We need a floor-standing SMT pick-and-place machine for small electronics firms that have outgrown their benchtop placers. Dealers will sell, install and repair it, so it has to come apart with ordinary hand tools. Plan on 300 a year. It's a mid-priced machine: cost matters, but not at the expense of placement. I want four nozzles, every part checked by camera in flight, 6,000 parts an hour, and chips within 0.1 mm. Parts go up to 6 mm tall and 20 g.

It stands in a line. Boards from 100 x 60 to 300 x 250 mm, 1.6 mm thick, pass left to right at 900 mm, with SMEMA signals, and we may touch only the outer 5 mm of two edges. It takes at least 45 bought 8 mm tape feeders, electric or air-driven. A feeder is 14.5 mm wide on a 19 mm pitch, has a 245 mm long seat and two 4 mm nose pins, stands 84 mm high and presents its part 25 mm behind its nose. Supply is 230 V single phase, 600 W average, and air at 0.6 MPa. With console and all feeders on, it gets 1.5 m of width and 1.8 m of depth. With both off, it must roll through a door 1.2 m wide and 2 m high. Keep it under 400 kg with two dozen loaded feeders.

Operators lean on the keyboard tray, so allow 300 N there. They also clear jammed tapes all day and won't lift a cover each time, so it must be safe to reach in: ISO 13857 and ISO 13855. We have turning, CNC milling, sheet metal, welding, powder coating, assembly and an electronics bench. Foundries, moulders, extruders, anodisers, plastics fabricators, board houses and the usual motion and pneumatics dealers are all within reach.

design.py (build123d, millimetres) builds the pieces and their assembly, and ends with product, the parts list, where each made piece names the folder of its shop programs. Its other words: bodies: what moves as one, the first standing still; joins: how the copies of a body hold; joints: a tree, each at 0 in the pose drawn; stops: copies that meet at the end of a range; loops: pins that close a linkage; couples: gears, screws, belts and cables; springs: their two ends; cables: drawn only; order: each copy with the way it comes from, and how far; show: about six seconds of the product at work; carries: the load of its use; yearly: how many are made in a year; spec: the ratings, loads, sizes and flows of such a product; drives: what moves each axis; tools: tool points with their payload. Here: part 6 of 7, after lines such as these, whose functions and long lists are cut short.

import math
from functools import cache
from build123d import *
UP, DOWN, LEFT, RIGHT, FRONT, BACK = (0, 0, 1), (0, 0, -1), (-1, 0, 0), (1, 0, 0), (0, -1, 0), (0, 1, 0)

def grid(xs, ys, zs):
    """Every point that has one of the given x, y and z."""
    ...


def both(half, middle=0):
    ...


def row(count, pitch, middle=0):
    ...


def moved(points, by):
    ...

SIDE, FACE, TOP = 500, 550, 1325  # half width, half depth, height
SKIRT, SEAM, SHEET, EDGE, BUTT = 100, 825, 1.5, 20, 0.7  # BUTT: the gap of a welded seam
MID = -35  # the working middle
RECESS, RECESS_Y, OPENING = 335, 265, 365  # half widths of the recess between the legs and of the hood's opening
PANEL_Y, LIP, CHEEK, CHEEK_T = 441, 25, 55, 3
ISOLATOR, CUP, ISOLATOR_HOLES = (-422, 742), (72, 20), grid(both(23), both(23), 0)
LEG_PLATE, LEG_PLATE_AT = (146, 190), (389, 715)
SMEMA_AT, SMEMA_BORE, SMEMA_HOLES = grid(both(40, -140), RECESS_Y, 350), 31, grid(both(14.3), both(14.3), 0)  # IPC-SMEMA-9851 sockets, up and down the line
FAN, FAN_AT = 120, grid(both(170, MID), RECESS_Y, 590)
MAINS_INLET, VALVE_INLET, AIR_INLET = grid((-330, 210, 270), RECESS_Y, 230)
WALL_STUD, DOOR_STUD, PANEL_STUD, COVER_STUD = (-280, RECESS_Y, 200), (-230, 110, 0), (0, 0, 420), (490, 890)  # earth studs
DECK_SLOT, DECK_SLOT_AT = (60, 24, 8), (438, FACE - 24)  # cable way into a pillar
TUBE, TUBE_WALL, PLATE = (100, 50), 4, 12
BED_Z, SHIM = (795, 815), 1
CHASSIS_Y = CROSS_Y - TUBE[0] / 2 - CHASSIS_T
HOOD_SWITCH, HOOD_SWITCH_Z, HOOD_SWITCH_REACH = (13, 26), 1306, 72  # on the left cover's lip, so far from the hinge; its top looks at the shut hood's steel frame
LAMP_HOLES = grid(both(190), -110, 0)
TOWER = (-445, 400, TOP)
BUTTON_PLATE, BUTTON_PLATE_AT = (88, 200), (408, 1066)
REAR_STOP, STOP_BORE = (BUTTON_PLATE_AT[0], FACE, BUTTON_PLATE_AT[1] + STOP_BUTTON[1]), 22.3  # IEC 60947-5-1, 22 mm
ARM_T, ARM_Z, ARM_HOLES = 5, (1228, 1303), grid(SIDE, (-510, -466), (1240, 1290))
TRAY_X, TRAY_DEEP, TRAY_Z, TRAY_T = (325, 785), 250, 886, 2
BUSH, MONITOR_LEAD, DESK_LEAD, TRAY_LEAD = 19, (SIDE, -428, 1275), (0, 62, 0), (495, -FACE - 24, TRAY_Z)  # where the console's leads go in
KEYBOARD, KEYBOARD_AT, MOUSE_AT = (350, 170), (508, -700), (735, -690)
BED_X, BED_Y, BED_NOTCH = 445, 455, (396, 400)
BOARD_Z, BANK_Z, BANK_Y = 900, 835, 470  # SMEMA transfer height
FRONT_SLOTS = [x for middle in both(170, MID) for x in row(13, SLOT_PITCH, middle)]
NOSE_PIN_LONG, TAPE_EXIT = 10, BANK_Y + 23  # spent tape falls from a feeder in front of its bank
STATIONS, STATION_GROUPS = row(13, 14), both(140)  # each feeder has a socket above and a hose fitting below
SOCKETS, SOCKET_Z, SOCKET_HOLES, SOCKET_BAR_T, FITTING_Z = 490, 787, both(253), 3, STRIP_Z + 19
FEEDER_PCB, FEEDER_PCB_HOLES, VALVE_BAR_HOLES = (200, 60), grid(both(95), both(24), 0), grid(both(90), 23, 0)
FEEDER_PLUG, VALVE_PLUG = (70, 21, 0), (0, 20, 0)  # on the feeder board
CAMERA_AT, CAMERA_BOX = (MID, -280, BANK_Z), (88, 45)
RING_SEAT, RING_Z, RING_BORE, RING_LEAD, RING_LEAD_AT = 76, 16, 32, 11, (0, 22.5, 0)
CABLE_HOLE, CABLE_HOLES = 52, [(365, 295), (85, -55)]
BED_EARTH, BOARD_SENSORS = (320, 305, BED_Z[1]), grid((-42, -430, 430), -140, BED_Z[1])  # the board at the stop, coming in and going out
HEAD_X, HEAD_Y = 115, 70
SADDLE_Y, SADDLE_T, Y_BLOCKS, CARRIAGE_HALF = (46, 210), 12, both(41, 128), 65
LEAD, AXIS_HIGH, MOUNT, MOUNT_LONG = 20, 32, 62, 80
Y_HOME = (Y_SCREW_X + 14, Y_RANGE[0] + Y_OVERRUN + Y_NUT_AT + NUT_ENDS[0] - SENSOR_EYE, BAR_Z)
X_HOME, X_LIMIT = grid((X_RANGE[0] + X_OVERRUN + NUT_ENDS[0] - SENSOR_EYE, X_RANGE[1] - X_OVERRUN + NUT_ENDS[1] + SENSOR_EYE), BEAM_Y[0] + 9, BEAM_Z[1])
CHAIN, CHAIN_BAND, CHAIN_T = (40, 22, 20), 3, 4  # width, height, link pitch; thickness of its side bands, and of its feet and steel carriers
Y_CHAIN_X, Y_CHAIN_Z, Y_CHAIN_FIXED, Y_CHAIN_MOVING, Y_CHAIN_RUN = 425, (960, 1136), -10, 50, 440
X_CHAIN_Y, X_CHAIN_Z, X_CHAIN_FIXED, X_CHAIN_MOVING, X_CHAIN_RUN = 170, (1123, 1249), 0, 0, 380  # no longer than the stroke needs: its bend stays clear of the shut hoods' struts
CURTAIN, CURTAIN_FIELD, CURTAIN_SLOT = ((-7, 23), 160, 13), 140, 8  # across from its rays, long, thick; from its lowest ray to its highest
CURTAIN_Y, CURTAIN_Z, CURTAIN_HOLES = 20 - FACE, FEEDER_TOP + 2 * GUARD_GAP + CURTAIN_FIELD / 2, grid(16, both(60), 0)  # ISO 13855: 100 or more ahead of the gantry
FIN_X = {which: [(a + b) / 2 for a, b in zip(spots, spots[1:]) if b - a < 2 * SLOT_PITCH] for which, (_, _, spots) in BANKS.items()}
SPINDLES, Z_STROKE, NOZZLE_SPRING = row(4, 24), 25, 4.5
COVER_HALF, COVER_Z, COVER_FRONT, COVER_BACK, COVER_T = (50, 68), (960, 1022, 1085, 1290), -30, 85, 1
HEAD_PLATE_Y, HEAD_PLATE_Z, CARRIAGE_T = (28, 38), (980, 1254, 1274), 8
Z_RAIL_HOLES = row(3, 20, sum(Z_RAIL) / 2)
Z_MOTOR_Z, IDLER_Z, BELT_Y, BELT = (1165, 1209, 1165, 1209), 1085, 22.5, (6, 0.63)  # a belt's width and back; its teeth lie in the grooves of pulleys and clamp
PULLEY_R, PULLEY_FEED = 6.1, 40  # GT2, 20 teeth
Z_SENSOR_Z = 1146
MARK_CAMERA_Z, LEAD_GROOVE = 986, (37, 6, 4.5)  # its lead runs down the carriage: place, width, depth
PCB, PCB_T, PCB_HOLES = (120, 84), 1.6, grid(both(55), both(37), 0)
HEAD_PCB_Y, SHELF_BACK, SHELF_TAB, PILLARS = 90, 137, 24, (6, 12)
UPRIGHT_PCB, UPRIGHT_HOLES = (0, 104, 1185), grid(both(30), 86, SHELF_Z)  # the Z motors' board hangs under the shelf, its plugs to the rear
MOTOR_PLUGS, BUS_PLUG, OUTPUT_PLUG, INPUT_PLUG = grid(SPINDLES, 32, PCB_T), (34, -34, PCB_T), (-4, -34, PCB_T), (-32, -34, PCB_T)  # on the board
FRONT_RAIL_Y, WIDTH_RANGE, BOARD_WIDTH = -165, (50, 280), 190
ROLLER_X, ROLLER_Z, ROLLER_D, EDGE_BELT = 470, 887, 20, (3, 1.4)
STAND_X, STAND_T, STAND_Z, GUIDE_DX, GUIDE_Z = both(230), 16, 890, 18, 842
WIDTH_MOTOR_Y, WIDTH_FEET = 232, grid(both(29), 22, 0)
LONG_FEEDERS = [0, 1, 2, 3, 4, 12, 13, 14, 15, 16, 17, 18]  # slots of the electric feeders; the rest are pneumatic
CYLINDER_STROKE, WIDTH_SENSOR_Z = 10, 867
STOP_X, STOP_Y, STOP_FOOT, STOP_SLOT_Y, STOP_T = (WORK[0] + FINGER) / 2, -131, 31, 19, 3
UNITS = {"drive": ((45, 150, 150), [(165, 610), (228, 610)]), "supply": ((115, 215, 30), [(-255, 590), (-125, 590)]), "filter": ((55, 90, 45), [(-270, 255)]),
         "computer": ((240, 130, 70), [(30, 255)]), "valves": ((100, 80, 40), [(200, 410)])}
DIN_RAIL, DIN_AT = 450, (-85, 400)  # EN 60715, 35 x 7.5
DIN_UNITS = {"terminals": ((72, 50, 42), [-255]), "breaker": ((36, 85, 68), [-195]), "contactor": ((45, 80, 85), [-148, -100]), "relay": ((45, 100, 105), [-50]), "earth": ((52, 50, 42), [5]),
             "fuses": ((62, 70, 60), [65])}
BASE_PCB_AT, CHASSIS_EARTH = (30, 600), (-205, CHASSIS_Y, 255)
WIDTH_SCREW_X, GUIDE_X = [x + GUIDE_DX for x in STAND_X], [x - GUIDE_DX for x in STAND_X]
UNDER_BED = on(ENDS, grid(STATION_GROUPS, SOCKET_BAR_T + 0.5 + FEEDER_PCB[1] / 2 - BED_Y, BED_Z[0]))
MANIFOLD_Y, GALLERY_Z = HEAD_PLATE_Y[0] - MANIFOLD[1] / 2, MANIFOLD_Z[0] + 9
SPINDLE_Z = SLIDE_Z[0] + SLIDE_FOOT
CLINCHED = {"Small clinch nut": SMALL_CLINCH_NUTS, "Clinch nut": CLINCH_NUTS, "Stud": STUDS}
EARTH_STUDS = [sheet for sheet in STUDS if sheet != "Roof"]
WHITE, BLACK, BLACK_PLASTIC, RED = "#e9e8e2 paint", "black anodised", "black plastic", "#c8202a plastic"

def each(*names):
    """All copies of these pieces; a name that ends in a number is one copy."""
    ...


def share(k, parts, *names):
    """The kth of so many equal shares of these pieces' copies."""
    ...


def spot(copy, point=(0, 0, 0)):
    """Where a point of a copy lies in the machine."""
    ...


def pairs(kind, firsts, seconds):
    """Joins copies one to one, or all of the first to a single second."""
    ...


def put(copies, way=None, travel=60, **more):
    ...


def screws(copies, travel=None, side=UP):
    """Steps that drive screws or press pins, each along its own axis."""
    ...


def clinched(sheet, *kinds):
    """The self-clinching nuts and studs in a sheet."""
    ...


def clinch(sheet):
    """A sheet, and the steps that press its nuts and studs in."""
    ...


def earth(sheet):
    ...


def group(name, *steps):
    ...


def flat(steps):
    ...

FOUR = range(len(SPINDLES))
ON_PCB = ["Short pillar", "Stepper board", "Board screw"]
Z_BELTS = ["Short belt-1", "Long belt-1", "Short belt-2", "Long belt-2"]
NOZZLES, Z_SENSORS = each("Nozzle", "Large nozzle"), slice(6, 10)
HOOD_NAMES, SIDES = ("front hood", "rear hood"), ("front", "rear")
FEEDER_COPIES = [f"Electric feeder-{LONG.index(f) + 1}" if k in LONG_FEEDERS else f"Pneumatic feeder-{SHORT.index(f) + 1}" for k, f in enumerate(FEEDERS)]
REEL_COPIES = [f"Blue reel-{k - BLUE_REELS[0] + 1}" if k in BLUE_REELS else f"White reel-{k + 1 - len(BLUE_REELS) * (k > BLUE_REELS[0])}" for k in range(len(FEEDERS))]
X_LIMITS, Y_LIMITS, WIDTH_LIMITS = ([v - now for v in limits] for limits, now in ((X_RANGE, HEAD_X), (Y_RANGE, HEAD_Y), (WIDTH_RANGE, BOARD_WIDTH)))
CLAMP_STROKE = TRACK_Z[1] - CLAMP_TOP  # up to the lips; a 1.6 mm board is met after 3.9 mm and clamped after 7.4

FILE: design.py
stops = [
    *[{"joint": "Y", "at": at, "between": ["Left saddle-1", f"Buffer-{k + 1}"]} for k, at in enumerate(Y_LIMITS)],
    *[{"joint": "X", "at": at, "between": ["Carriage-1", f"Buffer-{k + 5}"]} for k, at in enumerate(X_LIMITS)],
    *[{"joint": f"Z{k + 1}", "at": at, "between": [f"Z block-{k + 1}", f"Z stop-{n + 1}"]} for k in FOUR for n, at in enumerate((-Z_STROKE, 0))],
    *[{"joint": f"{side} clamp", "at": CLAMP_STROKE, "between": [f"Clamp bar-{k + 1}", f"Lip-{3 * k + 2}"]} for k, side in enumerate(SIDES)],
    {"joint": "door", "at": 0, "between": ["Door-1", "Door keeper-1"]},
    {"joint": "width", "at": WIDTH_LIMITS[0], "between": ["Linear bush-1", "Stop collar-1"]},
    {"joint": "width", "at": WIDTH_LIMITS[1], "between": ["Carrier-1", "Stop collar-2"]},
]

couples = [
    {"follows": "Y screw", "drive": "Y", "ratio": -360 / LEAD, "between": ["Y screw-1", "Y nut-1"], "unit": True},
    {"follows": "X screw", "drive": "X", "ratio": -360 / LEAD, "between": ["X screw-1", "X nut-1"], "unit": True},
    *[{"follows": f"Z{k + 1} pulley", "drive": f"Z{k + 1}", "ratio": 360 / PULLEY_FEED, "between": [f"Z pulley-{k + 1}", f"Belt clamp-{k + 1}"], "belt": Z_BELTS[k]} for k in FOUR],  # the clamp holds one run of the belt, which travels with it
    *[{"follows": f"Z{k + 1} idler", "drive": f"Z{k + 1} pulley", "between": [f"Z idler-{k + 1}", f"Z pulley-{k + 1}"], "belt": Z_BELTS[k]} for k in FOUR],
    {"follows": "right width screw", "drive": "width", "ratio": -180, "between": ["Width screw-2", "Width nut-2"], "unit": True},
    {"follows": "left width screw", "drive": "right width screw", "between": ["Width pulley-1", "Width pulley-2"], "belt": "Width belt-1"},
    *[{"follows": f"{side} idler", "drive": f"{side} belt", "between": [f"Idler roller-{k + 1}", f"Drive roller-{k + 1}"], "belt": f"Edge belt-{k + 1}"} for k, side in enumerate(SIDES)],
]

# A 1.27 N m servo on a 20 mm lead pushes 360 N at 90%, which speeds the 17 kg gantry up at 15 m/s2.
# A stepper gives 0.3 N m at speed; two 10 mm pistons give 78 N at 0.5 MPa.
drives = [
    *[{"joint": name, "by": [f"Servo-{k + 1}", f"Servo rotor-{k + 1}"], "rated": 360, "peak": 1070, "speed": 1000, "brake": False} for k, name in enumerate("YX")],
    *[{"joint": f"Z{k + 1}", "by": [f"Z motor-{k + 1}", f"Z motor shaft-{k + 1}"], "rated": 45, "peak": 60, "speed": 400, "brake": False} for k in FOUR],
    *[{"joint": f"R{k + 1}", "by": [f"Spindle motor-{k + 1}", f"Spindle shaft-{k + 1}"], "rated": 0.014, "peak": 0.018, "speed": 3000, "brake": False} for k in FOUR],
    {"joint": "width", "by": ["Conveyor motor-3", "Conveyor motor shaft-3"], "rated": 280, "peak": 370, "speed": 15, "brake": False},
    *[{"joint": f"{side} belt", "by": [f"Conveyor motor-{k + 1}", f"Conveyor motor shaft-{k + 1}"], "rated": 0.3, "peak": 0.4, "speed": 1400, "brake": False} for k, side in enumerate(SIDES)],
    *[{"joint": f"{side} clamp", "by": [f"Clamp cylinder-{k + 1}", f"Clamp table-{k + 1}"], "rated": 70, "peak": 78, "speed": 100, "brake": False} for k, side in enumerate(SIDES)],
    {"joint": "board stop", "by": ["Stop cylinder-1", "Stop table-1"], "rated": 70, "peak": 78, "speed": 100, "brake": False},
]

LEG_COVERS = each("Left leg cover", "Right leg cover", "Left rear leg cover", "Right rear leg cover")
joins = [
    # frame and base: MIG welds, stitched on the sheet
    *pairs("weld", each("Foot plate"), each("Leg")), *pairs("weld", each("Leg cap"), each("Leg")),
    *[[f"Side rail-{rail}", f"Leg-{leg}", "weld"] for rail, legs in ((1, (1, 3)), (2, (2, 4)), (3, (1, 3)), (4, (2, 4))) for leg in legs],
    *[[f"Cross rail-{rail}", f"Side rail-{side}", "weld"] for rail, sides in ((1, (1, 2)), (2, (3, 4)), (3, (1, 2)), (4, (3, 4))) for side in sides],
    *pairs("weld", each("Pad"), [f"Side rail-{k}" for k in (4, 4, 3, 3, 2, 2, 1, 1)]),
    *pairs("weld", LEG_COVERS, [f"Leg-{k}" for k in (4, 3, 2, 1)]),
    *pairs("weld", LEG_COVERS[:2] + share(0, 2, "Cross rail") + each("Door lug", "Door keeper"), each("Front wall")),
    *pairs("weld", LEG_COVERS[2:] + share(1, 2, "Cross rail"), each("Rear wall")),
    *pairs("weld", ["Cross rail-1", "Cross rail-3"], each("Floor")), ["Isolator cup-1", "Left leg cover-1", "weld"],
    # upper covers and tray: TIG welds, ground flush
    *pairs("weld", ["Left cheek-1", "Right cheek-2"] + share(0, 2, "Ball corner", "Cover foot"), each("Left cover")),
    *pairs("weld", ["Right cheek-1", "Left cheek-2"] + share(1, 2, "Ball corner", "Cover foot"), each("Right cover")),
    *pairs("weld", each("Strut pad"), ["Left cheek-1", "Right cheek-1", "Left cheek-2", "Right cheek-2"]),
    ["Port cover-1", "Vent panel-2", "weld"], ["Arm backing-1", "Right cover-1", "weld"], ["Tray backing-1", "Tray stay-1", "weld"], ["Cover tail-1", "Head cover-1", "weld"], *pairs("weld", each("Bin end"), each("Reject bin")),
    *pairs("weld", each("Tray rim", "Tray arm", "Tray spar", "Tray gusset"), each("Tray")), ["Tray gusset-1", "Tray flange-1", "weld"], *pairs("weld", each("Tray flange", "Tray spar"), each("Tray arm")),
    # clinched nuts and studs, cable bushes, and what clips or lies in place
    *[[copy, f"{sheet}-1", "press"] for kind, sheets in CLINCHED.items() for sheet in sheets for copy in clinched(sheet, kind)],
    *pairs("snap", each("Desk bush", "Monitor bush", "Tray bush", "Deck bush", "Bed bush"), each("Leg plate", "Right cover", "Tray", "Left deck", "Right deck", "Bed", "Bed")),
    *pairs("rests", each("Keyboard", "Mouse"), each("Tray")), ["Light cone-1", "Camera housing-1", "rests"], ["Cover glass-1", "Light cone-1", "rests"],
    *pairs("glue", each("Fin"), ["Front bank-1"] * len(FIN_X["front"]) + ["Rear bank-1"] * len(FIN_X["rear"])),
    *pairs("glue", each("Bin magnet"), each("Bed")), *pairs("magnet", each("Bin magnet"), each("Reject bin")), *pairs("press", each("Nozzle ring"), each("Nozzle holder")),
    *pairs("snap", each("Terminals", "Earth bar", "Breaker", "Contactor", "Safety relay", "Fuse block"), each("DIN rail")),
    # dowels are pressed; diamond pins and bearings are bonded with retaining compound
    *pairs("press", each("Bed dowel"), each("Bed")), *pairs("press", each("Post dowel", "Saddle dowel", "Head dowel"), ["Post-1", "Pedestal-1", "Right saddle-1", "Carriage-1"]),
    *pairs("press", each("Drive dowel"), ["Pedestal-2", "Beam-1", "Pedestal-1", "Beam-1"]),
    *pairs("glue", each("Diamond pin"), ["Bed-1", "Bed-1", "Post-2", "Pedestal-2", "Left saddle-1", "Carriage-1", "Right saddle-1", "Pedestal-2", "Beam-1"]),
    *pairs("glue", each("Linear bush", "Idler outer ring", "Width outer ring"), each("Carrier", "Idler roller", "Stand")),
    # bought clamp hubs and collars
    *pairs("clamp", each("Coupling"), each("Servo rotor")), *pairs("clamp", each("Coupling"), each("Y screw", "X screw")),
    *pairs("clamp", each("Screw collar"), [f"Width screw-{k}" for k in (1, 1, 2, 2)]), *pairs("clamp", each("Stop collar"), [f"Guide shaft-{k}" for k in (1, 1, 2, 2)]),
    *pairs("clamp", ["Width screw-2", "Conveyor motor shaft-3"], each("Width coupling")),
    *pairs("snap", FEEDER_COPIES, each("Front bank")), *pairs("rests", REEL_COPIES, FEEDER_COPIES),  # a reel turns on its spindle as the tape is drawn
]


FROM_ABOVE = [[0, 120, 0], [0, 0, 700]]  # into the base, before the bed shuts it

FROM_THE_FRONT = [[0, 0, -40], [0, -1200, 0]]  # under the roof
OUT_OF_THE_PILLAR = [[0, 0, 230], [0, 80, 0], [-250, 0, 0], [0, 0, 400]]  # over the Y bar, before the roof is on


def screw_drive(k, name):
    """A ball screw with nut, bearings and coupling, built on the bench; out is the way away from its motor."""
    out, back = ((FRONT, BACK), (LEFT, RIGHT))[k]
    mine = lambda *names: share(k, 2, *names)
    return group(
        f"{name} drive",
        put([f"{name} screw", f"{name} nut"]), put(f"{name} nut bracket", back, 900), screws(mine("Nut screw")),
        put(mine("End inner ring", "End outer ring"), out), put(mine("End clip"), UP), put(mine("End support"), out),
        put(mine("Bearing cap"), back), put(mine("Thrust inner ring", "Thrust outer ring"), back), put(mine("Motor mount"), back, 100), screws(mine("Cap screw")),
        put(mine("Lock nut"), back, 80), put(mine("Coupling"), back), put(mine("Servo", "Servo rotor"), back), screws(mine("Servo screw"), 110))


def rail_screws(name, blocks, covered, shift):
    """The screws that the blocks cover are driven with the blocks slid aside."""
    under = [copy for copy in each(name) if covered(*spot(copy))]
    return screws([copy for copy in each(name) if copy not in under]), [{**step, "aside": {copy: shift for copy in each(blocks)}} for step in screws(under)]


def lifter(k, cylinder, plate, inside, outside):
    return [group(f"lifter {k + 1}", put(cylinder), put(plate, outside), screws(share(k, 3, "Table screw"))), put(f"@lifter {k + 1}", inside), screws(share(k, 3, "Cylinder screw"))]


def track(k):
    inside, outside = ((BACK, FRONT), (FRONT, BACK))[k]
    mine = lambda *names: share(k, 2, *names)
    return group(
        f"{SIDES[k]} track",
        put(mine("Track")), put(share(k, 3, "Conveyor motor", "Conveyor motor shaft"), outside), screws(mine("Track motor screw")), put(mine("Drive roller"), inside), screws(mine("Roller screw")),
        group(f"{SIDES[k]} idler", put(mine("Idler roller")), put(mine("Idler outer ring", "Idler inner ring"), outside)),
        put(mine("Idler shim"), inside), put(f"@{SIDES[k]} idler", inside), screws(mine("Idler screw")), put(mine("Edge belt"), in_place="wound"), put(mine("Lip"), UP), screws(mine("Lip screw")),
        lifter(k, mine("Clamp cylinder", "Clamp table"), mine("Clamp bar"), inside, outside))


def circuit_board(k, way):
    pillars, board, fixing = (share(k, 3, name) for name in ON_PCB)
    return [screws(pillars), put(board, way), screws(fixing)]


def end_stops(blocks):
    return [screws(each("Stop block")[blocks]), screws(each("Buffer screw")[2 * blocks.start:2 * blocks.stop]), screws(each("Buffer")[blocks], 20)]


def spindle(k):
    mine = lambda *names: share(k, 4, *names)
    return [put(mine("Slide"), FRONT), screws(mine("Slide screw")), put(mine("Belt clamp"), FRONT), screws(mine("Clamp screw"), 12),
            put(mine("Spindle motor", "Spindle shaft", "Air joint"), path=[[0, 0, 17], [0, -40, 0]]), screws(mine("Spindle screw")),
            put(mine("Nozzle holder"), DOWN), screws(mine("Holder screw")), put(mine("Nozzle shank", "Nozzle ring") + [NOZZLES[k]], DOWN), screws(mine("Spring pin"))]


def upper_cover(k, name):
    cheeks = (["Left cheek-1", "Right cheek-2"], ["Right cheek-1", "Left cheek-2"])[k]
    middle = (RIGHT, LEFT)[k]
    return group(
        name, clinch(name.capitalize()), put(cheeks, middle), put(share(k, 2, "Ball corner"), UP), put(share(k, 2, "Cover foot"), DOWN),
        put((["Strut pad-1", "Strut pad-4"], ["Strut pad-2", "Strut pad-3"])[k], middle),
        (put("Arm backing", path=[[-20, 0, 0], [0, 0, -80], [0, 100, 0], [-220, 0, 0]]), put("Monitor bush", RIGHT), put("Stop disc-2", BACK), put("Stop button-2", BACK), screws("Panel nut-3", 60))
        if k else (put(["Tower pole", "Green lamp", "Amber lamp", "Red lamp"], UP), screws("Panel nut-1")), earth(name.capitalize()))


def hood(k):
    mine = lambda *names: share(k, 2, *names)
    up, out = ([round(b - a, 6) for a, b in zip(spot(f"Pane-{k + 1}"), spot(f"Pane-{k + 1}", way))] for way in (UP, FRONT))
    struts = [(n, (60, -60, -60, 60)[n]) for n in (2 * k, 2 * k + 1)]
    return [group(HOOD_NAMES[k], put(mine("Pane")), put(mine("Hood frame"), [-v for v in up]), screws(mine("Hood screw")), put(mine("Handle"), out), screws(mine("Handle screw")),
                  [put([f"Hood leaf-{n}", f"Roof leaf-{n}"], up) for n in range(3 * k + 1, 3 * k + 4)], screws(mine("Hood leaf screw"))),
            put(f"@{HOOD_NAMES[k]}", UP, 400), screws(mine("Roof leaf screw"), 12),
            [put(share(n, 4, *names), path=[[x, 0, 0], *FROM_THE_FRONT * k]) for names in (("Strut tube", "Strut rod"), ("Strut foot pin", "Strut eye pin")) for n, x in struts]]


# Screws on gantry, head and conveyor get medium threadlocker. The bed is levelled on its shims, and the rails are pushed against their shoulders, before their screws are tightened.
order = flat([
    # the welded base
    put("Leg"), put("Foot plate", DOWN), put("Leg cap", UP), put("Side rail-1", RIGHT, 110), put("Side rail-2", LEFT, 110), put(["Cross rail-1", "Cross rail-3"], DOWN), put("Floor", UP, 700),
    put("Side rail-3", RIGHT, 110), put("Side rail-4", LEFT, 110), put(["Cross rail-2", "Cross rail-4"], UP), put(share(0, 2, "Pad"), UP), put(share(1, 2, "Pad"), DOWN),
    group("front wall", put("Front wall"), put(["Door lug", "Door keeper"], BACK)), put("@front wall", FRONT, 320), group("rear wall", clinch("Rear wall")), put("@rear wall", BACK, 320),
    group("cup", clinch("Isolator cup")), group("left leg cover", put("Left leg cover"), put("@cup", BACK)), put("@left leg cover", FRONT, 320),
    group("right leg cover", clinch("Right leg cover")), put("@right leg cover", FRONT, 320), put(LEG_COVERS[2:], BACK, 320),
    put("Castor", DOWN), group("feet", put(["Foot", "Foot pad"]), put("Foot nut", UP)), put("@feet", DOWN),
    group("door", clinch("Door"), earth("Door")), put("Door washer", UP, 10), put("@door", path=[[0, 0, 0.4], [0, -60, 0]]), [put(pin, path=[[0, 0, lift], *FROM_ABOVE]) for pin, lift in zip(each("Door pin"), (20, -20))],
    [put(share(k, 2, "Lock barrel", "Lock cam"), path=[[0, 40, 0], [-60, 0, 0], *FROM_ABOVE]) for k in range(2)], put("Lock bezel", FRONT),
    # electrics
    put(["Isolator body", "Isolator plate", "Isolator knob"], FRONT, 90), screws("Isolator screw"),
    put("Fan", FRONT), screws("Fan screw"), put(["Mains gland", "Valve gland", "Air inlet", "Regulator", "SMEMA socket"], BACK), put("Inlet nut", FRONT), screws(["Regulator screw", "SMEMA screw"]), earth("Rear wall"),
    group("chassis", clinch("Chassis"), put(["Servo drive", "Power supply", "Mains filter", "Computer", "Valve island", "DIN rail", "Earth lug-7"], FRONT), screws(["Unit screw", "Earth screw-1"], 160),
          put(["Terminals", "Earth bar", "Breaker", "Contactor", "Safety relay", "Fuse block"], FRONT), circuit_board(0, FRONT)),
    put("@chassis", path=[[0, -50, 0], [0, 0, 700]]), screws("Chassis screw"),
    # bed, banks and part camera
    group("bed", put("Bed"), put(["Bed dowel", "Diamond pin-1", "Diamond pin-2", "Bed bush", "Bin magnet"], UP), put(["Post", "Pedestal"], UP), screws("Post screw"),
          put(["Post dowel", "Drive dowel-1", "Drive dowel-3", "Diamond pin-3", "Diamond pin-4", "Diamond pin-8"], UP), put("End plate", FRONT), screws("End plate screw"),
          screws("Long pillar"), put("Feeder board", DOWN), screws("Feeder board screw")),
    put("Bed shim", UP), put("@bed", UP), screws("Bed screw"), put(["Earth lug-8", "Sensor-3", *share(5, 6, "Sensor")], UP), screws(["Earth screw-2", "Sensor screw-3", *share(5, 6, "Sensor screw")]),
    put("Left deck", UP, 130), put("Right deck", path=[[10, 0, 0], [0, 0, 130]]),
    group("camera", put("Camera housing"), put("Part camera", DOWN), screws("Camera screw"), put("Ring light", UP), screws("Ring screw"), put("Light cone", UP), put("Cover glass", UP)),
    group("banks", put(["Front bank", "Rear bank"]), put("Front fence", BACK), put("Rear fence", FRONT), screws("Fence screw"), put("Fin", UP)), put("@banks", UP), screws("Bank screw"), put("@camera", UP, 90), screws("Housing screw"),
    [[group(f"{side} strip", put(f"Port strip-{k + 1}"), put(share(k, 2, "Socket bar", "Valve bar"), inside), screws(share(k, 2, "Socket screw", "Valve bar screw"))), put(f"@{side} strip", outside, 200)]
     for k, (side, inside, outside) in enumerate(zip(SIDES, (BACK, FRONT), (FRONT, BACK)))], screws("Strip screw"),
    # conveyor
    track(0), track(1),
    group("conveyor", put("Carrier"), put("Linear bush", FRONT), put(["Width screw", "Width nut"], BACK, 300), screws("Width nut screw"), put("Guide shaft", BACK, 300),
          put(each("Stop collar")[::2], FRONT, 100), put(each("Stop collar")[1::2], BACK), put(each("Stand")[::2], FRONT), put(each("Stand")[1::2], BACK, 80), screws("Shaft screw"),
          [[put(each("Width outer ring")[k::2] + each("Width inner ring")[k::2], way), put(each("Screw collar")[k::2], way)] for k, way in enumerate((FRONT, BACK))],
          put("Width pulley", BACK), screws("Width pulley screw"), put("Width belt", in_place="wound"), put("Width coupling", BACK),
          put("Sensor-4", FRONT, 20), screws("Sensor screw-4", 20), put("@front track", UP, 100), put("@rear track", UP, 100), screws("Track screw")),
    put("@conveyor", UP, 130), screws("Stand screw"),
    group("width motor", put("Width bracket"), put(["Conveyor motor-3", "Conveyor motor shaft-3"], BACK), screws("Width motor screw")), put("@width motor", path=[[0, 14, 0], [0, 0, 100]]),
    group("board stop", put("Stop bracket"), lifter(2, ["Stop cylinder", "Stop table"], "Stop finger", FRONT, BACK)), put("@board stop", UP, 130), put("Y chain tray", UP, 150), screws("Bracket screw"),
    group("bin", put("Reject bin"), put("Bin end", UP, 80)), put("@bin", UP, 150),
    # gantry
    put("Y bar", UP), screws("Bar screw"), [[put(share(k, 2, "Y rail", "Y block"), UP)] for k in range(2)], rail_screws("Y rail screw", "Y block", lambda x, y, z: 0 < y - HEAD_Y - SADDLE_Y[0] + 10 < 180, [0, -200, 0]), end_stops(slice(0, 4)),
    screws(share(0, 6, "Sensor")), screws(share(0, 6, "Sensor screw")), screw_drive(0, "Y"), put("@Y drive", UP, 90), screws(share(0, 2, "Mount screw", "Support screw")),
    put(["Left saddle", "Right saddle"], UP), screws(["Saddle screw", "Y bracket screw", "Saddle dowel", "Diamond pin-5", "Diamond pin-7"]),
    group("beam", put("Beam"), put(["X rail", "X block"], FRONT), rail_screws("X rail screw", "X block", lambda x, y, z: abs(x - HEAD_X) < 75, [-200, 0, 0]), end_stops(slice(4, 6)),
          put(["Drive dowel-2", "Drive dowel-4", "Diamond pin-9", *share(2, 6, "Sensor")], UP), screws(share(2, 6, "Sensor screw"))),
    put("@beam", UP), screws("Beam screw"), screw_drive(1, "X"), put("@X drive", UP, 90), screws(share(1, 2, "Mount screw", "Support screw")),
    group("chain tray", clinch("X chain tray")), put("@chain tray", BACK), put("Chain arm", UP), screws("Tray screw"), put("Carriage", FRONT), screws(["Carriage screw", "X bracket screw", "Head dowel", "Diamond pin-6"]),
    # head
    group("head", put("Head plate"), [put(share(k, 4, "Z motor", "Z motor shaft"), BACK) for k in FOUR], screws("Z motor screw"),
          [put(share(k, 4, "Z rail", "Z block"), FRONT) for k in FOUR], rail_screws("Z rail screw", "Z block", lambda x, y, z: z > Z_RAIL_HOLES[0], [0, 0, -38]), put("Z stop", FRONT), screws("Z stop screw"), put("Mark camera", BACK), screws("Mark camera screw"),
          put(each("Sensor")[Z_SENSORS], FRONT), screws(each("Sensor screw")[Z_SENSORS]), put("Z pulley", FRONT), screws("Z pulley screw", 10), put(["Z idler hub", "Z idler"], FRONT), screws("Z idler screw"),
          put(Z_BELTS, in_place="wound"), [spindle(k) for k in FOUR],
          group("manifold", put("Manifold"), screws(["Gallery plug", "Air fitting", "Spring anchor"]), put("Ejector", UP), screws("Ejector screw")), put("@manifold", FRONT), screws("Manifold screw"), put("Z spring", FRONT),
          group("shelf", put("Shelf"), put("Board bracket", DOWN), screws("Board bracket screw")), put("@shelf", BACK), screws("Shelf screw"), circuit_board(1, BACK), circuit_board(2, UP)),
    put("@head", path=[[0, -45, 0], [0, 0, 400]]), screws("Head screw"), put("Chain end", UP, 40), screws("Chain screw"), group("head cover", put("Head cover"), put("Cover tail", BACK)), put("@head cover", FRONT, 180), screws("Head cover screw"),
    # covers, hoods and console
    upper_cover(0, "left cover"), upper_cover(1, "right cover"), [put(f"@{side} cover", path=[[0, CHEEK + 1, 0], [0, 0, 520]]) for side in ("left", "right")], screws("Cover washer"), [put(each("Cover screw")[2 * k:2 * k + 2], path=[[0, 0, 40], [x, 0, 0], [0, 0, 520]]) for k, x in enumerate((85, 135, -160, -210))],
    group("tray stay", put("Tray stay"), put("Tray backing", FRONT)), put("@tray stay", path=[[0, 3, 0], *OUT_OF_THE_PILLAR]), put("Stay screw", path=OUT_OF_THE_PILLAR),
    [put(bush, path=[[0, 0, 180], [0, hand * 250, 0], [hand * 150, 0, 0]]) for bush, hand in zip(each("Deck bush"), (-1, 1))],
    [put(bar, path=[[hand * 5, 0, 0], [0, 60, 0], [-hand * 60, 0, 0], [0, 0, 450]]) for bar, hand in zip(("Curtain emitter", "Curtain receiver"), (-1, 1))], screws("Curtain screw"),
    put(["Left filler", "Right filler", "Camera filler"], FRONT, 170), screws("Filler washer"), screws("Filler screw"),
    put(["Left guard", "Right guard"], BACK, 110), put("Rear shield", BACK, 110), screws("Shield washer"), screws("Guard screw"),
    group("roof", clinch("Roof"), put("Lamp", DOWN), screws(each("Stud nut")[len(EARTH_STUDS):])), put("@roof", UP), [put(share(k, 2, "Roof screw"), path=[[x, 0, 0], *FROM_THE_FRONT]) for k, x in enumerate((40, -40))],
    screws(["Hood stop", "Hood switch"]), screws("Stop screw"), hood(0), hood(1),
    group("buttons", put("Button plate"), put("Stop disc-1", FRONT), put(["Stop button-1", "Power button", "Run button", "Halt button"], FRONT), screws(["Panel nut-2", "Button nut"], 60)),
    put("@buttons", FRONT), screws("Button plate screw"),
    group("left panel", clinch("Left panel"), earth("Left panel")),
    group("right panel", clinch("Right panel"), earth("Right panel"), put("Air plate", RIGHT), screws(each("Plate screw")[6:12]), put("Gauge", LEFT), screws("Gauge screw")),
    put("@right panel", RIGHT), put("@left panel", LEFT), screws("Panel screw"), put("Leg plate", FRONT), put("Hatch", BACK), screws(each("Plate screw")[:6] + each("Plate screw")[12:]), put("Desk bush", FRONT),
    put("Vent panel-1", LEFT), group("right vent panel", put("Vent panel-2"), put("Port cover", LEFT)), put("@right vent panel", RIGHT, 130), screws("Vent panel screw"),
    group("tray", put("Tray"), [put(name, DOWN) for name in ("Tray rim", "Tray spar", "Tray arm", "Tray flange", "Tray gusset")], put("Tray bush", UP)), put("@tray", FRONT), put("Monitor arm", RIGHT), screws(["Flange screw", "Arm screw"]),
    put(["Monitor", "Screen"], FRONT), screws("Monitor screw"), put(["Keyboard", "Mouse"], UP),
    # set-up for a job
    [[put(feeder, FRONT, 330), put(reel_copy, path=[[12, 0, 0], [0, -220, 0]])] for feeder, reel_copy in zip(FEEDER_COPIES, REEL_COPIES)], put("Workpiece", LEFT, 200),
])

# ---- Cables and hoses where the covers hide them. They are tied to the frame and to both ends of each chain
SHEATH, GREY, HOSE, EARTH = "black rubber", "grey plastic", "#3a78d8 plastic", "#8ab820 plastic"
LOOM_Y, LOOM_Z = CHASSIS_Y - UNITS["drive"][0][2] - 4, 690  # leads cross in front of the units, and under the upper rails
LANE_X = (-385, 350)  # beside the legs
GAP_Z, ON_BED = BED_Z[0] - PLATE / 2, BED_Z[1] + 4
BEHIND_Y, HEAD_LOOM_Z = RECESS_Y - 55, COVER_Z[3] - 11  # behind the mounting plate; under the head cover
COIL_R, COIL_PITCH, COIL_TURNS, COIL_TAIL = 8, 40, 2, 16  # each spindle's lead and hose are coiled into one another, and the coil opens with the stroke
COIL_Y, COIL_TOP = -15, 1170


def lead(d, finish, *way):
    """A cable along corners (x, y, z) or (x, y, z, radius), bent to three diameters; a name sets the body that carries the corners after it."""
    body, corners, through = "frame", [], []
    for item in way:
        if isinstance(item, str):
            body = item
        elif not corners or math.dist(item[:3], corners[-1][1]) > 1:
            corners.append((body, item[:3], item[3] if len(item) > 3 else 3 * d))
    for k, (body, at, radius) in enumerate(corners):
        before, after = (Vector(corners[n + 1][1]) - Vector(corners[n][1]) for n in (max(k - 1, 0), min(k, len(corners) - 2)))
        reach = min(radius * math.tan(math.radians(before.get_angle(after)) / 2), before.length / (1 + (k > 1)), after.length / (1 + (k < len(corners) - 2)))
        ends = [(-reach, before.normalized())] + [(reach, after.normalized())] * (reach > 0.1 and corners[k + 1][0] == body)
        for step, heading in ends:
            point = [body, *([round(v, 2) for v in vector] for vector in (Vector(at) + heading * step, heading))]
            if not through or math.dist(point[1], through[-1][1]) > 0.5:
                through.append(point)
    return {"d": d, "finish": finish, "through": through}


def twin(*way):
    """The red and the black wire of a fan, side by side."""
    return [lead(1.4, finish, *moved(way, [apart] * 3)) for apart, finish in ((1, RED), (-1, SHEATH))]


def port(kind, dx, k=0):
    """From a unit's terminals down, and forward into the loom."""
    if kind in UNITS:
        (_, high, deep), spots = UNITS[kind]
        x, y, z = spots[k][0] + dx, CHASSIS_Y - deep - 4, spots[k][1] - high / 2 + 4
    else:
        (_, high, deep), xs = DIN_UNITS[kind]
        x, y, z = xs[k] + dx, CHASSIS_Y - deep / 2, DIN_AT[1] - high / 2
    return [(x, y, z), (x, y, z - 24), (x, LOOM_Y, z - 24)]


def plug(point, dx=0):
    """From a plug of the base board into the loom."""
    x, y, z = spot("Stepper board-1", moved([point], (dx, 0, 0))[0])
    return [(x, y - 7, z), (x, LOOM_Y, z)]


def loom(start, *way):
    """From a port across the loom to the first corner of a way that begins in it; where a jog is too short for two bends, it slants."""
    (x, y, z), (to_x, _, to_z) = start[-1], way[0]
    return [*start, *[(to_x, y, z)] * (min(abs(to_x - x), abs(to_z - z)) > 45), *way]


def link(d, finish, start, end):
    return lead(d, finish, *loom(start, *end[::-1]))


def up_to_gantry(dx, dy):
    x, y = CABLE_HOLES[0][0] + dx, CABLE_HOLES[0][1] + dy
    return [(x, LOOM_Y, LOOM_Z), (x, y, LOOM_Z)]


def up_to_conveyor(dx, dy):
    x, y = CABLE_HOLES[1][0] + dx, CABLE_HOLES[1][1] + dy
    return [(x, LOOM_Y, LOOM_Z), (x, y, LOOM_Z), (x, y, ON_BED)]


def under_bed(x, out=-1):
    """Over a cross rail, toward the front or the rear."""
    return [(min(x, 130), LOOM_Y, LOOM_Z + 20), (x, out * 130, LOOM_Z + 20), (x, out * 130, GAP_Z)]


def up_pillar(x, dy=0):
    """Up the right front pillar, or the left rear one."""
    lane, y = (LANE_X[1], dy - DECK_SLOT_AT[1]) if x > 0 else (LANE_X[0], dy + DECK_SLOT_AT[1])
    return [(lane, LOOM_Y, LOOM_Z - 40), (lane, y, LOOM_Z - 40), (x, y, LOOM_Z + 20)]


def y_chain(dx, layer=0):
    """From end to end of the Y chain, dx beside its middle and layer inside it."""
    x, low, high, end = Y_CHAIN_X + dx, Y_CHAIN_Z[0] + layer, Y_CHAIN_Z[1] - layer, HEAD_Y + Y_CHAIN_MOVING
    r = (high - low) / 2
    bend = (Y_CHAIN_FIXED + end - Y_CHAIN_RUN) / 2 - r
    return [(x, Y_CHAIN_FIXED - 2 * CHAIN[2], low), (x, bend, low, r), (x, bend, high, r), "Y", (x, end - 2 * CHAIN[2], high)]


def x_chain(dy, layer=0):
    y, low, high, end = HEAD_Y + X_CHAIN_Y + dy, X_CHAIN_Z[0] + layer, X_CHAIN_Z[1] - layer, HEAD_X + X_CHAIN_MOVING
    r = (high - low) / 2
    bend = (X_CHAIN_FIXED + end - X_CHAIN_RUN) / 2 - r
    return ["Y", (X_CHAIN_FIXED - 2 * CHAIN[2], y, low), (bend, y, low, r), "X", (bend, y, high, r), (end - 2 * CHAIN[2], y, high)]


def to_beam(start, dx, layer=0):
    """Through the bed and the Y chain."""
    way = up_to_gantry(dx, -layer)
    x, y, _ = way[-1]
    return [*loom(start, *way), (x, y, 850), (Y_CHAIN_X + dx, y, 910), (Y_CHAIN_X + dx, y, Y_CHAIN_Z[0] + layer), *y_chain(dx, layer)]


def to_head(start, dx, dy):
    """On along the beam's tray and through the X chain."""
    y = HEAD_Y + X_CHAIN_Y + dy
    return [*to_beam(start, dx), (Y_CHAIN_X + dx, y, Y_CHAIN_Z[1]), (300, y, Y_CHAIN_Z[1]), (240, y, X_CHAIN_Z[0]), *x_chain(dy)]


def in_head(*corners):
    return [c if isinstance(c, str) else (c[0] + HEAD_X, c[1] + HEAD_Y, c[2]) for c in corners]


def head_plug(board, point, dx=0, reach=0):
    """Out of a plug of the head's upright (2) or level (3) board, with room for the plug and for a bend."""
    reach = reach or (24 if board == 2 else HEAD_LOOM_Z - spot("Stepper board-3", point)[2])
    return [spot(f"Stepper board-{board}", corner) for corner in moved(grid(dx, 0, (0, reach)), point)]


def coil(x, start):
    """The corners of a coil that winds down above a spindle, a quarter turn each from the quarter at which it starts, and of its straight tail."""
    quarters = [(1, -1), (1, 1), (-1, 1), (-1, -1)]
    corners = [(x + COIL_R * u, COIL_Y + COIL_R * v, COIL_TOP - n * COIL_PITCH / 4) for n in range(4 * COIL_TURNS + 1) for u, v in [quarters[(start + n) % 4]]]
    return corners + moved(corners[-1:], (0, 0, -COIL_TAIL))


def spindle_leads(k):
    """Z motor, rotation motor, home sensor, ejector valves, pressure switch and vacuum hose of one spindle."""
    x, z, side, slide, high = SPINDLES[k], Z_MOTOR_Z[k], math.copysign(1, SPINDLES[k]), f"Z{k + 1}", HEAD_LOOM_Z
    lane, plug_y, behind, under, beside = side * (57 + 4 * (k % 2)), HEAD_PCB_Y + MOTOR_PLUGS[k][1], head_plug(2, BUS_PLUG)[1][1] - HEAD_Y, UPRIGHT_PCB[2] - PCB[1] / 2 - 10, PCB[0] / 2 + 3.5
    sensor_plug, (switch_plug, _), valve_plug = *(head_plug(n, INPUT_PLUG, 2.5 * k - 4) for n in (2, 3)), head_plug(3, OUTPUT_PLUG, 5 * k - 7.5)
    level = sensor_plug[0][2]
    return [
        lead(4, GREY, "X", *head_plug(2, MOTOR_PLUGS[k]), *in_head((x, behind, under), (x, 90, under), (x, 90, z), (x, HEAD_PLATE_Y[1] + 40, z))),
        lead(4, GREY, "X", *head_plug(3, MOTOR_PLUGS[k]), *in_head((lane, plug_y - 12, high), (lane, -16, high), (lane, -16 - 7 * (k % 2), 1225), (x + COIL_R, COIL_Y - COIL_R, 1190), *coil(x, 0),
                                                             slide, (x + 6, -22, SPINDLE_Z + 22), (x + 6, -10, SPINDLE_Z + 22))),
        lead(2, GREY, "X", *sensor_plug, *in_head((-beside, behind, level), (-beside, 70, level), (-50, 42.5, level), (-50, 42.5, 1262), (-47, -5, 1262), (-47, -5, 1216), (x + 13, -5, 1190),
                                                  (x + 13, HEAD_PLATE_Y[0] - 2, 1176), (x + 13, HEAD_PLATE_Y[0] - 2, Z_SENSOR_Z + 12))),
        lead(4, GREY, "X", *valve_plug, *in_head((x, 36, high), (x, MANIFOLD_Y + 5.5, high))),
        lead(2, GREY, "X", switch_plug, (*switch_plug[:2], high + 7), *in_head((x, MANIFOLD_Y, high + 7)), spot(f"Ejector-{k + 1}", (0, 0, 34))),
        lead(4, HOSE, "X", spot(f"Ejector-{k + 1}", (0, -28, -10)), *in_head((x, MANIFOLD_Y - 28, 1200), *coil(x, 2), slide, (x, 0, 1048)), spot(f"Air joint-{k + 1}", (0, 0, 24))),
    ]


def feeder_lead(k):
    """An electric feeder's lead goes to its station's socket, a pneumatic one's hose to the fitting below it."""
    x, station, y = FRONT_SLOTS[k], [MID + middle + dx for middle in STATION_GROUPS for dx in STATIONS][k], -BANK_Y - 14
    d, finish, end, z = (3, SHEATH, -BED_Y, SOCKET_Z) if k in LONG_FEEDERS else (4, HOSE, -BED_Y - 9, FITTING_Z)
    return lead(d, finish, (x, y, BED_Z[1] - 6), (x, y, z), (station, y + 4, z), (station, end, z))


def bank_leads(k):
    """Power and bus to a feeder board, its lead to the valve bar below it, and that bar's air: from the island, or from its neighbour."""
    board, bar, out, edge = f"Feeder board-{k + 1}", f"Valve bar-{k + 1}", (-1, 1)[k // 2], FEEDER_PCB[1] / 2
    socket, inlet = spot(board, (FEEDER_PLUG[0], edge, 7)), spot(bar, (-60, 43, 12))
    air = [spot(f"Valve bar-{k}", (100, 23, 12)), spot(bar, (-100, 23, 12))] if k % 2 else [*loom(port("valves", 17 + 3.5 * k), *under_bed(inlet[0], out)), (inlet[0], out * 310, GAP_Z), (inlet[0], out * 360, inlet[2]), inlet]
    return [lead(6, GREY, *loom(port("fuses", 8 + 3 * k), *under_bed(socket[0], out)), socket), lead(6, HOSE, *air),
            lead(6, GREY, *(spot(board, (VALVE_PLUG[0], y, z)) for y, z in ((edge, 5), (edge + 25, 5), (edge + 25, -28))), spot(bar, (VALVE_PLUG[0], 43, 12)))]


def to_air_unit(start, dx):
    """Out through the gland, to the dump valve's coil and the pressure switch."""
    (x, _, z), top = VALVE_INLET, spot("Regulator-1", (-50 - dx, 40, 37))
    return lead(4, GREY, *loom(start, (LANE_X[1], LOOM_Y, 300)), (LANE_X[1], BEHIND_Y + 15, 300), (x + dx, BEHIND_Y + 15, z), (x + dx, 330, z), (top[0], 330, top[2]), top)


def cylinder_hoses(k, z):
    """To the lower (0) or the upper (1) port of each cylinder; the stop's lie in a loop that lets it be moved."""
    step, y = 5 * k, CABLE_HOLES[1][1] - 20
    return [lead(4, HOSE, *loom(port("valves", 10 - 10 * n - step), *up_to_conveyor(dx, dy)), *way) for n, (dx, dy, way) in enumerate((
        (-8, -9 - step, [(-70, y - step, ON_BED), (-70, FRONT_RAIL_Y + 11, z), spot("Clamp cylinder-1", (-21, 11, z))]),
        (8, -9 - step, [(STOP_X + 70, y - step, ON_BED), (STOP_X + 70, STOP_Y - 11, z), spot("Stop cylinder-1", (-21, 11, z))]),
        (step - 5, 14, [(40 + step, 90 + step, ON_BED), "width", (step - 60, 90 + step, ON_BED), (step - 60, REAR_TRACK_Y - 11, z), spot("Clamp cylinder-2", (21, 11, z))])))]


def to_lug(k):
    """The end of an earth wire: down onto its lug."""
    return [moved([spot(f"Earth lug-{k + 1}", (0, 0, out))], (0, 0, up))[0] for out, up in ((14, 45), (2, 6))]


ISOLATOR_Z, CYLINDER_PORTS, DESK_Z = ISOLATOR[1] - 20.5, (836, 852), LEG_PLATE_AT[1] + DESK_LEAD[1]
REAR_TRACK_Y = FRONT_RAIL_Y + BOARD_WIDTH

# Rails
#   230 V 10 A: gland, isolator, breaker, filter, terminals; from there to both supplies (2 A each), computer, monitor (0.7 A), the drives' control
#       supplies and, through two contactors in series, the drives' power stages (2.8 A rated, 8.4 A peak at the motor; 1.5 mm2).
#   Earth, 2.5 mm2: from the gland to the stud in the rear wall, and on to the earth bar. Door, side panels, upper covers, mounting plate
#       and bed each have a wire of their own, on a seat that is masked from the coating.
#   24 V 14.6 A, motors: supply 1, through the third pole of both contactors and the fuse block (2.5 mm2), to the stepper drivers only:
#       4 A to the base board, 6.3 A to the two head boards (0.75 mm2).
#   24 V 14.6 A, control, never cut: supply 2 to the fuse block (2.5 mm2). From there 2 A each to the logic, sensors and valves of the base board and
#       of the head boards, 4 A to each bank's feeder boards (0.75 mm2), and 1 A each to safety relay with light curtain and hood switches, ring light, lamp and fans (0.25 mm2).
#   Air 0.5 to 0.6 MPa: lockable shut-off, filter regulator and dump valve on the rear wall, inlet, valve island; from there to the gauge,
#       both sides of each cylinder, the valve bars and the head's manifold.
# Drivers and inputs
#   Y and X servo, with their encoders: drives 1 and 2, commanded by the motion card. X goes through the Y chain.
#   Belt and width steppers, valve island, the three board sensors and the width home sensor: stepper board 1, in the base.
#   Z steppers and Z home sensors: stepper board 2, on the head. Rotation steppers, ejectors and their pressure switches: stepper board 3.
#   Each feeder board fires 13 electric feeders and the 13 valves of its bar. All boards hang on RS485. Cameras, keyboard and mouse: USB.
#   X and Y home and limit sensors, air pressure switch, push buttons, signal tower, both SMEMA sockets and the safety relay's state: the motion card.
#   Flying vision: as each nozzle passes, the motion card's position compare on the X encoder triggers the part camera and the ring light,
#       whose one-shot flashes its LEDs with 1 A for 30 us: 0.01 mm of blur at 305 mm/s, 0.03 mm at 1 m/s.
#   Both stop buttons, both hood switches and the light curtain's two outputs lie in the two channels of the safety relay; the curtain's emitter and receiver
#       each have a lead to it, for supply and synchronisation too. When a channel opens, the drives brake; after 0.03 s the relay takes
#       their STO inputs away and drops both contactors, whose mirror contacts it checks before each restart. Encoders, boards, vacuum and clamps
#       stay alive under an open hood or with the curtain broken, and only a run button restarts; a stop button also drops the dump valve, which vents all air.
#   No axis has a brake: without power each Z spring lifts its slide with 6 to 11 N.
cables = [
    # mains
    lead(10, SHEATH, (MAINS_INLET[0], 720, 5), (MAINS_INLET[0], 380, 5), (MAINS_INLET[0], 380, MAINS_INLET[2]), (MAINS_INLET[0], 210, MAINS_INLET[2]), (LANE_X[0] - 5, 210, MAINS_INLET[2]),
         (LANE_X[0], -508, MAINS_INLET[2]), (LANE_X[0], -508, 560), (ISOLATOR[0] - 8, -508, 640), (ISOLATOR[0] - 8, -508, ISOLATOR_Z)),
    lead(8, SHEATH, *loom(port("breaker", -9), (LANE_X[0], LOOM_Y, 333)), (LANE_X[0], -490, 333), (LANE_X[0], -490, 580), (ISOLATOR[0] + 8, -490, 640), (ISOLATOR[0] + 8, -490, ISOLATOR_Z)),
    *[link(7, SHEATH, start, end) for start, end in (
        (port("breaker", 9), port("filter", -12)), (port("filter", 12), port("terminals", -30)), (port("terminals", 30), port("contactor", -18)), (port("terminals", 18), port("computer", -100)),
        *[(port("terminals", 12 * k - 6), port("supply", -40, k)) for k in range(2)], (port("contactor", -10), port("contactor", -18, 1)), *[(port("contactor", 8 * k - 10, 1), port("drive", -12, k)) for k in range(2)])],
    *[link(5, SHEATH, port("terminals", 12 * k - 12), port("drive", -16, k)) for k in range(2)],
    # earth
    lead(4, EARTH, spot("Mains gland-1", (0, 0, -10)), spot("Mains gland-1", (0, 0, -40)), moved([WALL_STUD], (-25, -40, 0))[0], spot("Earth lug-2", (-6, 0, 2))),
    link(4, EARTH, port("earth", -22), port("terminals", -18)),
    *[lead(4, EARTH, *loom(port("earth", 5 * k - 17), *way), *to_lug(k)) for k, way in enumerate((
        [(-265, LOOM_Y, 520), (-265, -120, 520), (-265, -120, 400), "door", (-265, -215, 400), (-265, -215, 540)],
        [(-355, LOOM_Y, 280), (-355, 240, 280)], [(70 - SIDE, LOOM_Y, 500)], [(SIDE - 70, LOOM_Y, 500)],
        [*up_pillar(-435), (-435, DECK_SLOT_AT[1], 960)], [*up_pillar(440, 7), (440, 7 - DECK_SLOT_AT[1], 960)], [(CHASSIS_EARTH[0], LOOM_Y, 320)]))],
    lead(4, EARTH, *loom(port("earth", 18), *up_to_gantry(-14, 10)), (351, BED_EARTH[1], 850), (BED_EARTH[0] + 6, BED_EARTH[1], 850), spot("Earth lug-8", (6, 0, 1))),
    # 24 V, commands and the stop circuit
    *[link(6, GREY, start, end) for start, end in (
        (port("supply", 40), port("contactor", 5)), (port("contactor", 12), port("contactor", 5, 1)), (port("contactor", 12, 1), port("fuses", -28)), (port("supply", 40, 1), port("fuses", -22)),
        (port("fuses", -16), plug(BUS_PLUG)), *[(port("computer", 90 + 12 * k), port("drive", -4, k)) for k in range(2)])],
    *[link(4, GREY, start, end) for start, end in (
        (port("computer", -30), port("fuses", 28)), (port("fuses", -7), port("relay", -20)), (port("relay", -4), port("computer", -45)), (port("valves", -30), plug(OUTPUT_PLUG)),
        *[(port("relay", 4 * k - 16), port("contactor", 19, k)) for k in range(2)], *[(port("relay", 16 + 4 * k), port("drive", -8, k)) for k in range(2)],
        (port("computer", -52), port("fuses", 25)))],
    *[wire for k, (x, y, z) in enumerate(FAN_AT) for wire in twin(*loom(port("fuses", 3 * k - 3), (-355, LOOM_Y, 462)), (-355, y - 14, 462), (x - 50, y - 14, 462), (x - 50, y - 14, z - FAN / 2 + 1))],
    lead(4, GREY, *loom(port("relay", 0), *up_pillar(445)), (445, 24 - FACE, 1060), (445, -470, REAR_STOP[2]), (BUTTON_PLATE_AT[0], -470, REAR_STOP[2]), spot("Stop button-1", (0, 0, -48))),
    lead(4, GREY, *loom(port("relay", 4), *up_to_gantry(16, 8)), (381, 303, 875), (475, 303, 875), (475, 482, 875), (475, 482, REAR_STOP[2]), (REAR_STOP[0], 482, REAR_STOP[2]), spot("Stop button-2", (0, 0, -48))),
    *[lead(4, GREY, *loom(port("relay", 8 + 4 * k), *up_pillar(-445 - 5 * k)), (-445 - 5 * k, FACE - 24, 1200), (-470 + 5 * k, 480, 1280), (-470 + 5 * k, y, 1280), (x, y, 1280), (x, y, z))
      for k, (x, y, z) in enumerate(spot(copy, (-HOOD_SWITCH[0] / 2, 0, 7)) for copy in each("Hood switch"))],
    lead(4, GREY, *loom(port("relay", -18), *up_pillar(-425)), (-425, FACE - 24, 1200), (-458, 480, 1270), (-458, CURTAIN_Y, 1270), (-458, CURTAIN_Y, CURTAIN_Z), spot("Curtain emitter-1", (0, 0, -CURTAIN[2]))),
    lead(4, GREY, *loom(port("relay", 18), *up_pillar(452, -6)), (452, CURTAIN_Y - 2, CURTAIN_Z - 35), spot("Curtain receiver-1", (-2, 35, -CURTAIN[2]))),
    *[lead(5, GREY, *loom(port("computer", -90 + 5 * k), (-355, LOOM_Y, 170)), (-355, BEHIND_Y, 170), (x, BEHIND_Y, 170), (x, BEHIND_Y, z), (x, y - 14, z)) for k, (x, y, z) in enumerate(SMEMA_AT)],
    # console, lamp and tower
    *[lead(3, GREY, *loom(port("computer", 40 + 4 * k), *up_pillar(426 + 4 * k)), (426 + 4 * k, 24 - FACE, z - 30), (426 + 4 * k, -500, z), (x, -500, z), (x, y, z))
      for k, (x, y, z) in enumerate(spot(copy, (0, 0, -30)) for copy in each("Power button", "Run button", "Halt button"))],
    *[lead(d, SHEATH, *loom(start, *up_pillar(460, dy)), (460, dy - DECK_SLOT_AT[1], 1160), (460, y, z + dz), (x, y, z + dz), (x, -FACE - 2 * ARM_T, z + dz))
      for _, y, z in [MONITOR_LEAD] for d, start, dy, dz, x in ((8, port("computer", 60), -2, -3.5, 650), (6, port("terminals", 24), 6, 4, 670))],
    *[lead(3, SHEATH, *loom(port("computer", 72 + dx), *up_pillar(LEG_PLATE_AT[0] + dx)), (LEG_PLATE_AT[0] + dx, 24 - FACE, DESK_Z), (LEG_PLATE_AT[0] + dx, -FACE - 40, DESK_Z), (TRAY_LEAD[0] + dx, TRAY_LEAD[1], SEAM),
           (TRAY_LEAD[0] + dx, TRAY_LEAD[1], TRAY_Z + 7), *way)
      for dx, way in ((-3, [(TRAY_LEAD[0] - 3, KEYBOARD_AT[1] + KEYBOARD[1] / 2, TRAY_Z + 7)]), (3, [(MOUSE_AT[0], TRAY_LEAD[1], TRAY_Z + 2), spot("Mouse-1", (0, 56, 7))]))],
    lead(4, GREY, *loom(port("fuses", 4), *up_pillar(418)), (418, 24 - FACE, 880), (480, -470, 940), (480, -470, 1290), (480, LAMP_HOLES[0][1] - 7, 1290), (320, LAMP_HOLES[0][1] - 7, 1290), spot("Lamp-1", (330, -7, -7)), spot("Lamp-1", (182, -7, -7))),
    lead(5, GREY, *loom(port("computer", -80), *up_pillar(-455)), (-455, FACE - 24, 1285), (*TOWER[:2], 1285), (*TOWER[:2], TOP + 20)),
    # feeder banks and part camera
    *[cable for k in range(len(UNDER_BED)) for cable in bank_leads(k)],
    *[feeder_lead(k) for k in range(len(FRONT_SLOTS))],

    *[lead(2.8, "white plastic", (x, -TAPE_EXIT, BED_Z[1] - 5), (x, -TAPE_EXIT, 2, 90), (x + 70, -TAPE_EXIT - 170, 2)) for x in FRONT_SLOTS[7:9]],
    *[lead(4, finish, *loom(port("computer", dx - 64), *under_bed(MID + dx)), (MID + dx, CAMERA_AT[1], GAP_Z), spot("Part camera-1", (dx, 0, -34))) for finish, dx in ((SHEATH, -6), (GREY, 6))],  # USB and trigger
    lead(4, GREY, *loom(port("fuses", 21), *under_bed(MID)), (MID, CAMERA_AT[1] + 17, GAP_Z), moved([RING_LEAD_AT], (*CAMERA_AT[:2], BANK_Z - 8))[0], spot("Ring light-1", RING_LEAD_AT)),
    # conveyor; the rear track's leads lie in a loop on the bed
    lead(4, GREY, *loom(plug(MOTOR_PLUGS[0]), *up_to_conveyor(-6, -6)), (385, CABLE_HOLES[1][1] - 6, ON_BED), (385, -205, ON_BED), (385, -205, ROLLER_Z), (ROLLER_X - 21, -205, ROLLER_Z)),
    lead(4, GREY, *loom(plug(MOTOR_PLUGS[1]), *up_to_conveyor(6, 6)), (-330, CABLE_HOLES[1][1] + 6, ON_BED), (-330, 130, ON_BED), "width", (-420, 130, ON_BED + 20), (-420, REAR_TRACK_Y + 40, ROLLER_Z), (21 - ROLLER_X, REAR_TRACK_Y + 40, ROLLER_Z)),
    lead(4, GREY, *loom(plug(MOTOR_PLUGS[2]), *up_to_gantry(-12, -14)), (353, 281, GUIDE_Z), (300, WIDTH_MOTOR_Y + 30, GUIDE_Z), (WIDTH_SCREW_X[1] + 21, WIDTH_MOTOR_Y + 30, GUIDE_Z)),
    *[lead(3, GREY, *loom(plug(INPUT_PLUG, -2.5 * k), *up_to_conveyor(dx, dy)), (x, CABLE_HOLES[1][1] + dy, ON_BED), (x, y, ON_BED))
      for k, (copy, dx, dy) in enumerate((("Sensor-3", -14, -3), ("Sensor-11", -14, 1), ("Sensor-12", 14, 0))) for x, y, _ in [spot(copy, (3, 4, 0))]],
    lead(3, GREY, *loom(plug(INPUT_PLUG, 3), *up_to_gantry(-18, -7)), (347, 288, WIDTH_SENSOR_Z), spot("Sensor-4", (70, 0, 3)), spot("Sensor-4", (8, 0, 3))),
    # gantry
    *[lead(6, finish, *loom(port("drive", 4 + 8 * k), *up_to_gantry(8 * k - 4, 14)), (361 + 8 * k, 309, 850), (455, 309, 860), (455, y, 860), (455, y, z), (x, y, z))
      for k, finish in enumerate((SHEATH, GREY)) for x, y, z in [spot("Servo-1", (36, 0, -70 - 28 * k))]],
    *[lead(6, finish, *to_beam(port("drive", 4 + 8 * k, 1), dx), (Y_CHAIN_X + dx, y + 60, Y_CHAIN_Z[1]), (x, y + 60, z), (x, y, z))
      for k, (finish, dx) in enumerate(((SHEATH, 7.5), (GREY, 13.5))) for x, y, z in [spot("Servo-2", (36, 0, -70 - 28 * k))]],
    lead(3, GREY, *loom(port("computer", 10), *up_to_gantry(12, -14)), (377, 281, ON_BED), (Y_HOME[0], -270, ON_BED), (Y_HOME[0], -270, Y_HOME[2] + 3), spot("Sensor-1", (8, 0, 3))),
    lead(3, GREY, *loom(port("computer", 6), *up_to_gantry(-10, 18)), (355, 313, 870), spot("Sensor-2", (40, 0, 3)), spot("Sensor-2", (8, 0, 3))),
    lead(3, GREY, *to_beam(port("computer", 16), -15), (Y_CHAIN_X - 15, 218, Y_CHAIN_Z[1]), (-300, 218, Y_CHAIN_Z[1] - 14), (-411, 218, 1120), (-411, 218, X_HOME[2] + 3), (-411, HEAD_Y + 66, X_HOME[2] + 3),
         (-300, HEAD_Y + 68, X_HOME[2] + 3), (-300, HEAD_Y + X_HOME[1], X_HOME[2] + 3), spot("Sensor-5", (8, 0, 3))),
    lead(3, GREY, *to_beam(port("computer", 20), -7, 4), (Y_CHAIN_X - 7, 212, Y_CHAIN_Z[1] - 4), (271, 212, Y_CHAIN_Z[1] - 4), (271, 212, X_LIMIT[2] + 2), spot("Sensor-6", (-26, 0, 2)), spot("Sensor-6", (-12, 0, 2))),
    # the flexing length of each drag chain: its two side bands, with the leads in the channel between them
    *[lead(CHAIN_BAND, BLACK_PLASTIC, *chain(side, layer)) for chain in (y_chain, x_chain) for side in both((CHAIN[0] - CHAIN_BAND) / 2) for layer in row(7, (CHAIN[1] - CHAIN_BAND) / 6)],
    # head
    lead(6, GREY, *to_head(port("fuses", -11), -4.5, -8), *in_head((0, X_CHAIN_Y - 8, X_CHAIN_Z[1]), (BUS_PLUG[0] - 3, X_CHAIN_Y - 8, HEAD_LOOM_Z + 3)), *head_plug(3, BUS_PLUG, -3, 36)[::-1]),
    lead(6, GREY, "X", *head_plug(2, BUS_PLUG, 3, 36), *in_head((BUS_PLUG[0] + 3, X_CHAIN_Y - 22, HEAD_LOOM_Z + 3)), *head_plug(3, BUS_PLUG, 3, 36)[::-1]),
    lead(4, SHEATH, *to_head(port("computer", 24), -10, 8), *in_head((36, X_CHAIN_Y + 8, X_CHAIN_Z[1]), (63.5, X_CHAIN_Y + 8, 1165), (63.5, 70, 1165), (LEAD_GROOVE[0], 40.3, 1165), (LEAD_GROOVE[0], 40.3, 1000)),
         spot("Mark camera-1", (14.5, 8, 14))),
    *[cable for k in FOUR for cable in spindle_leads(k)],
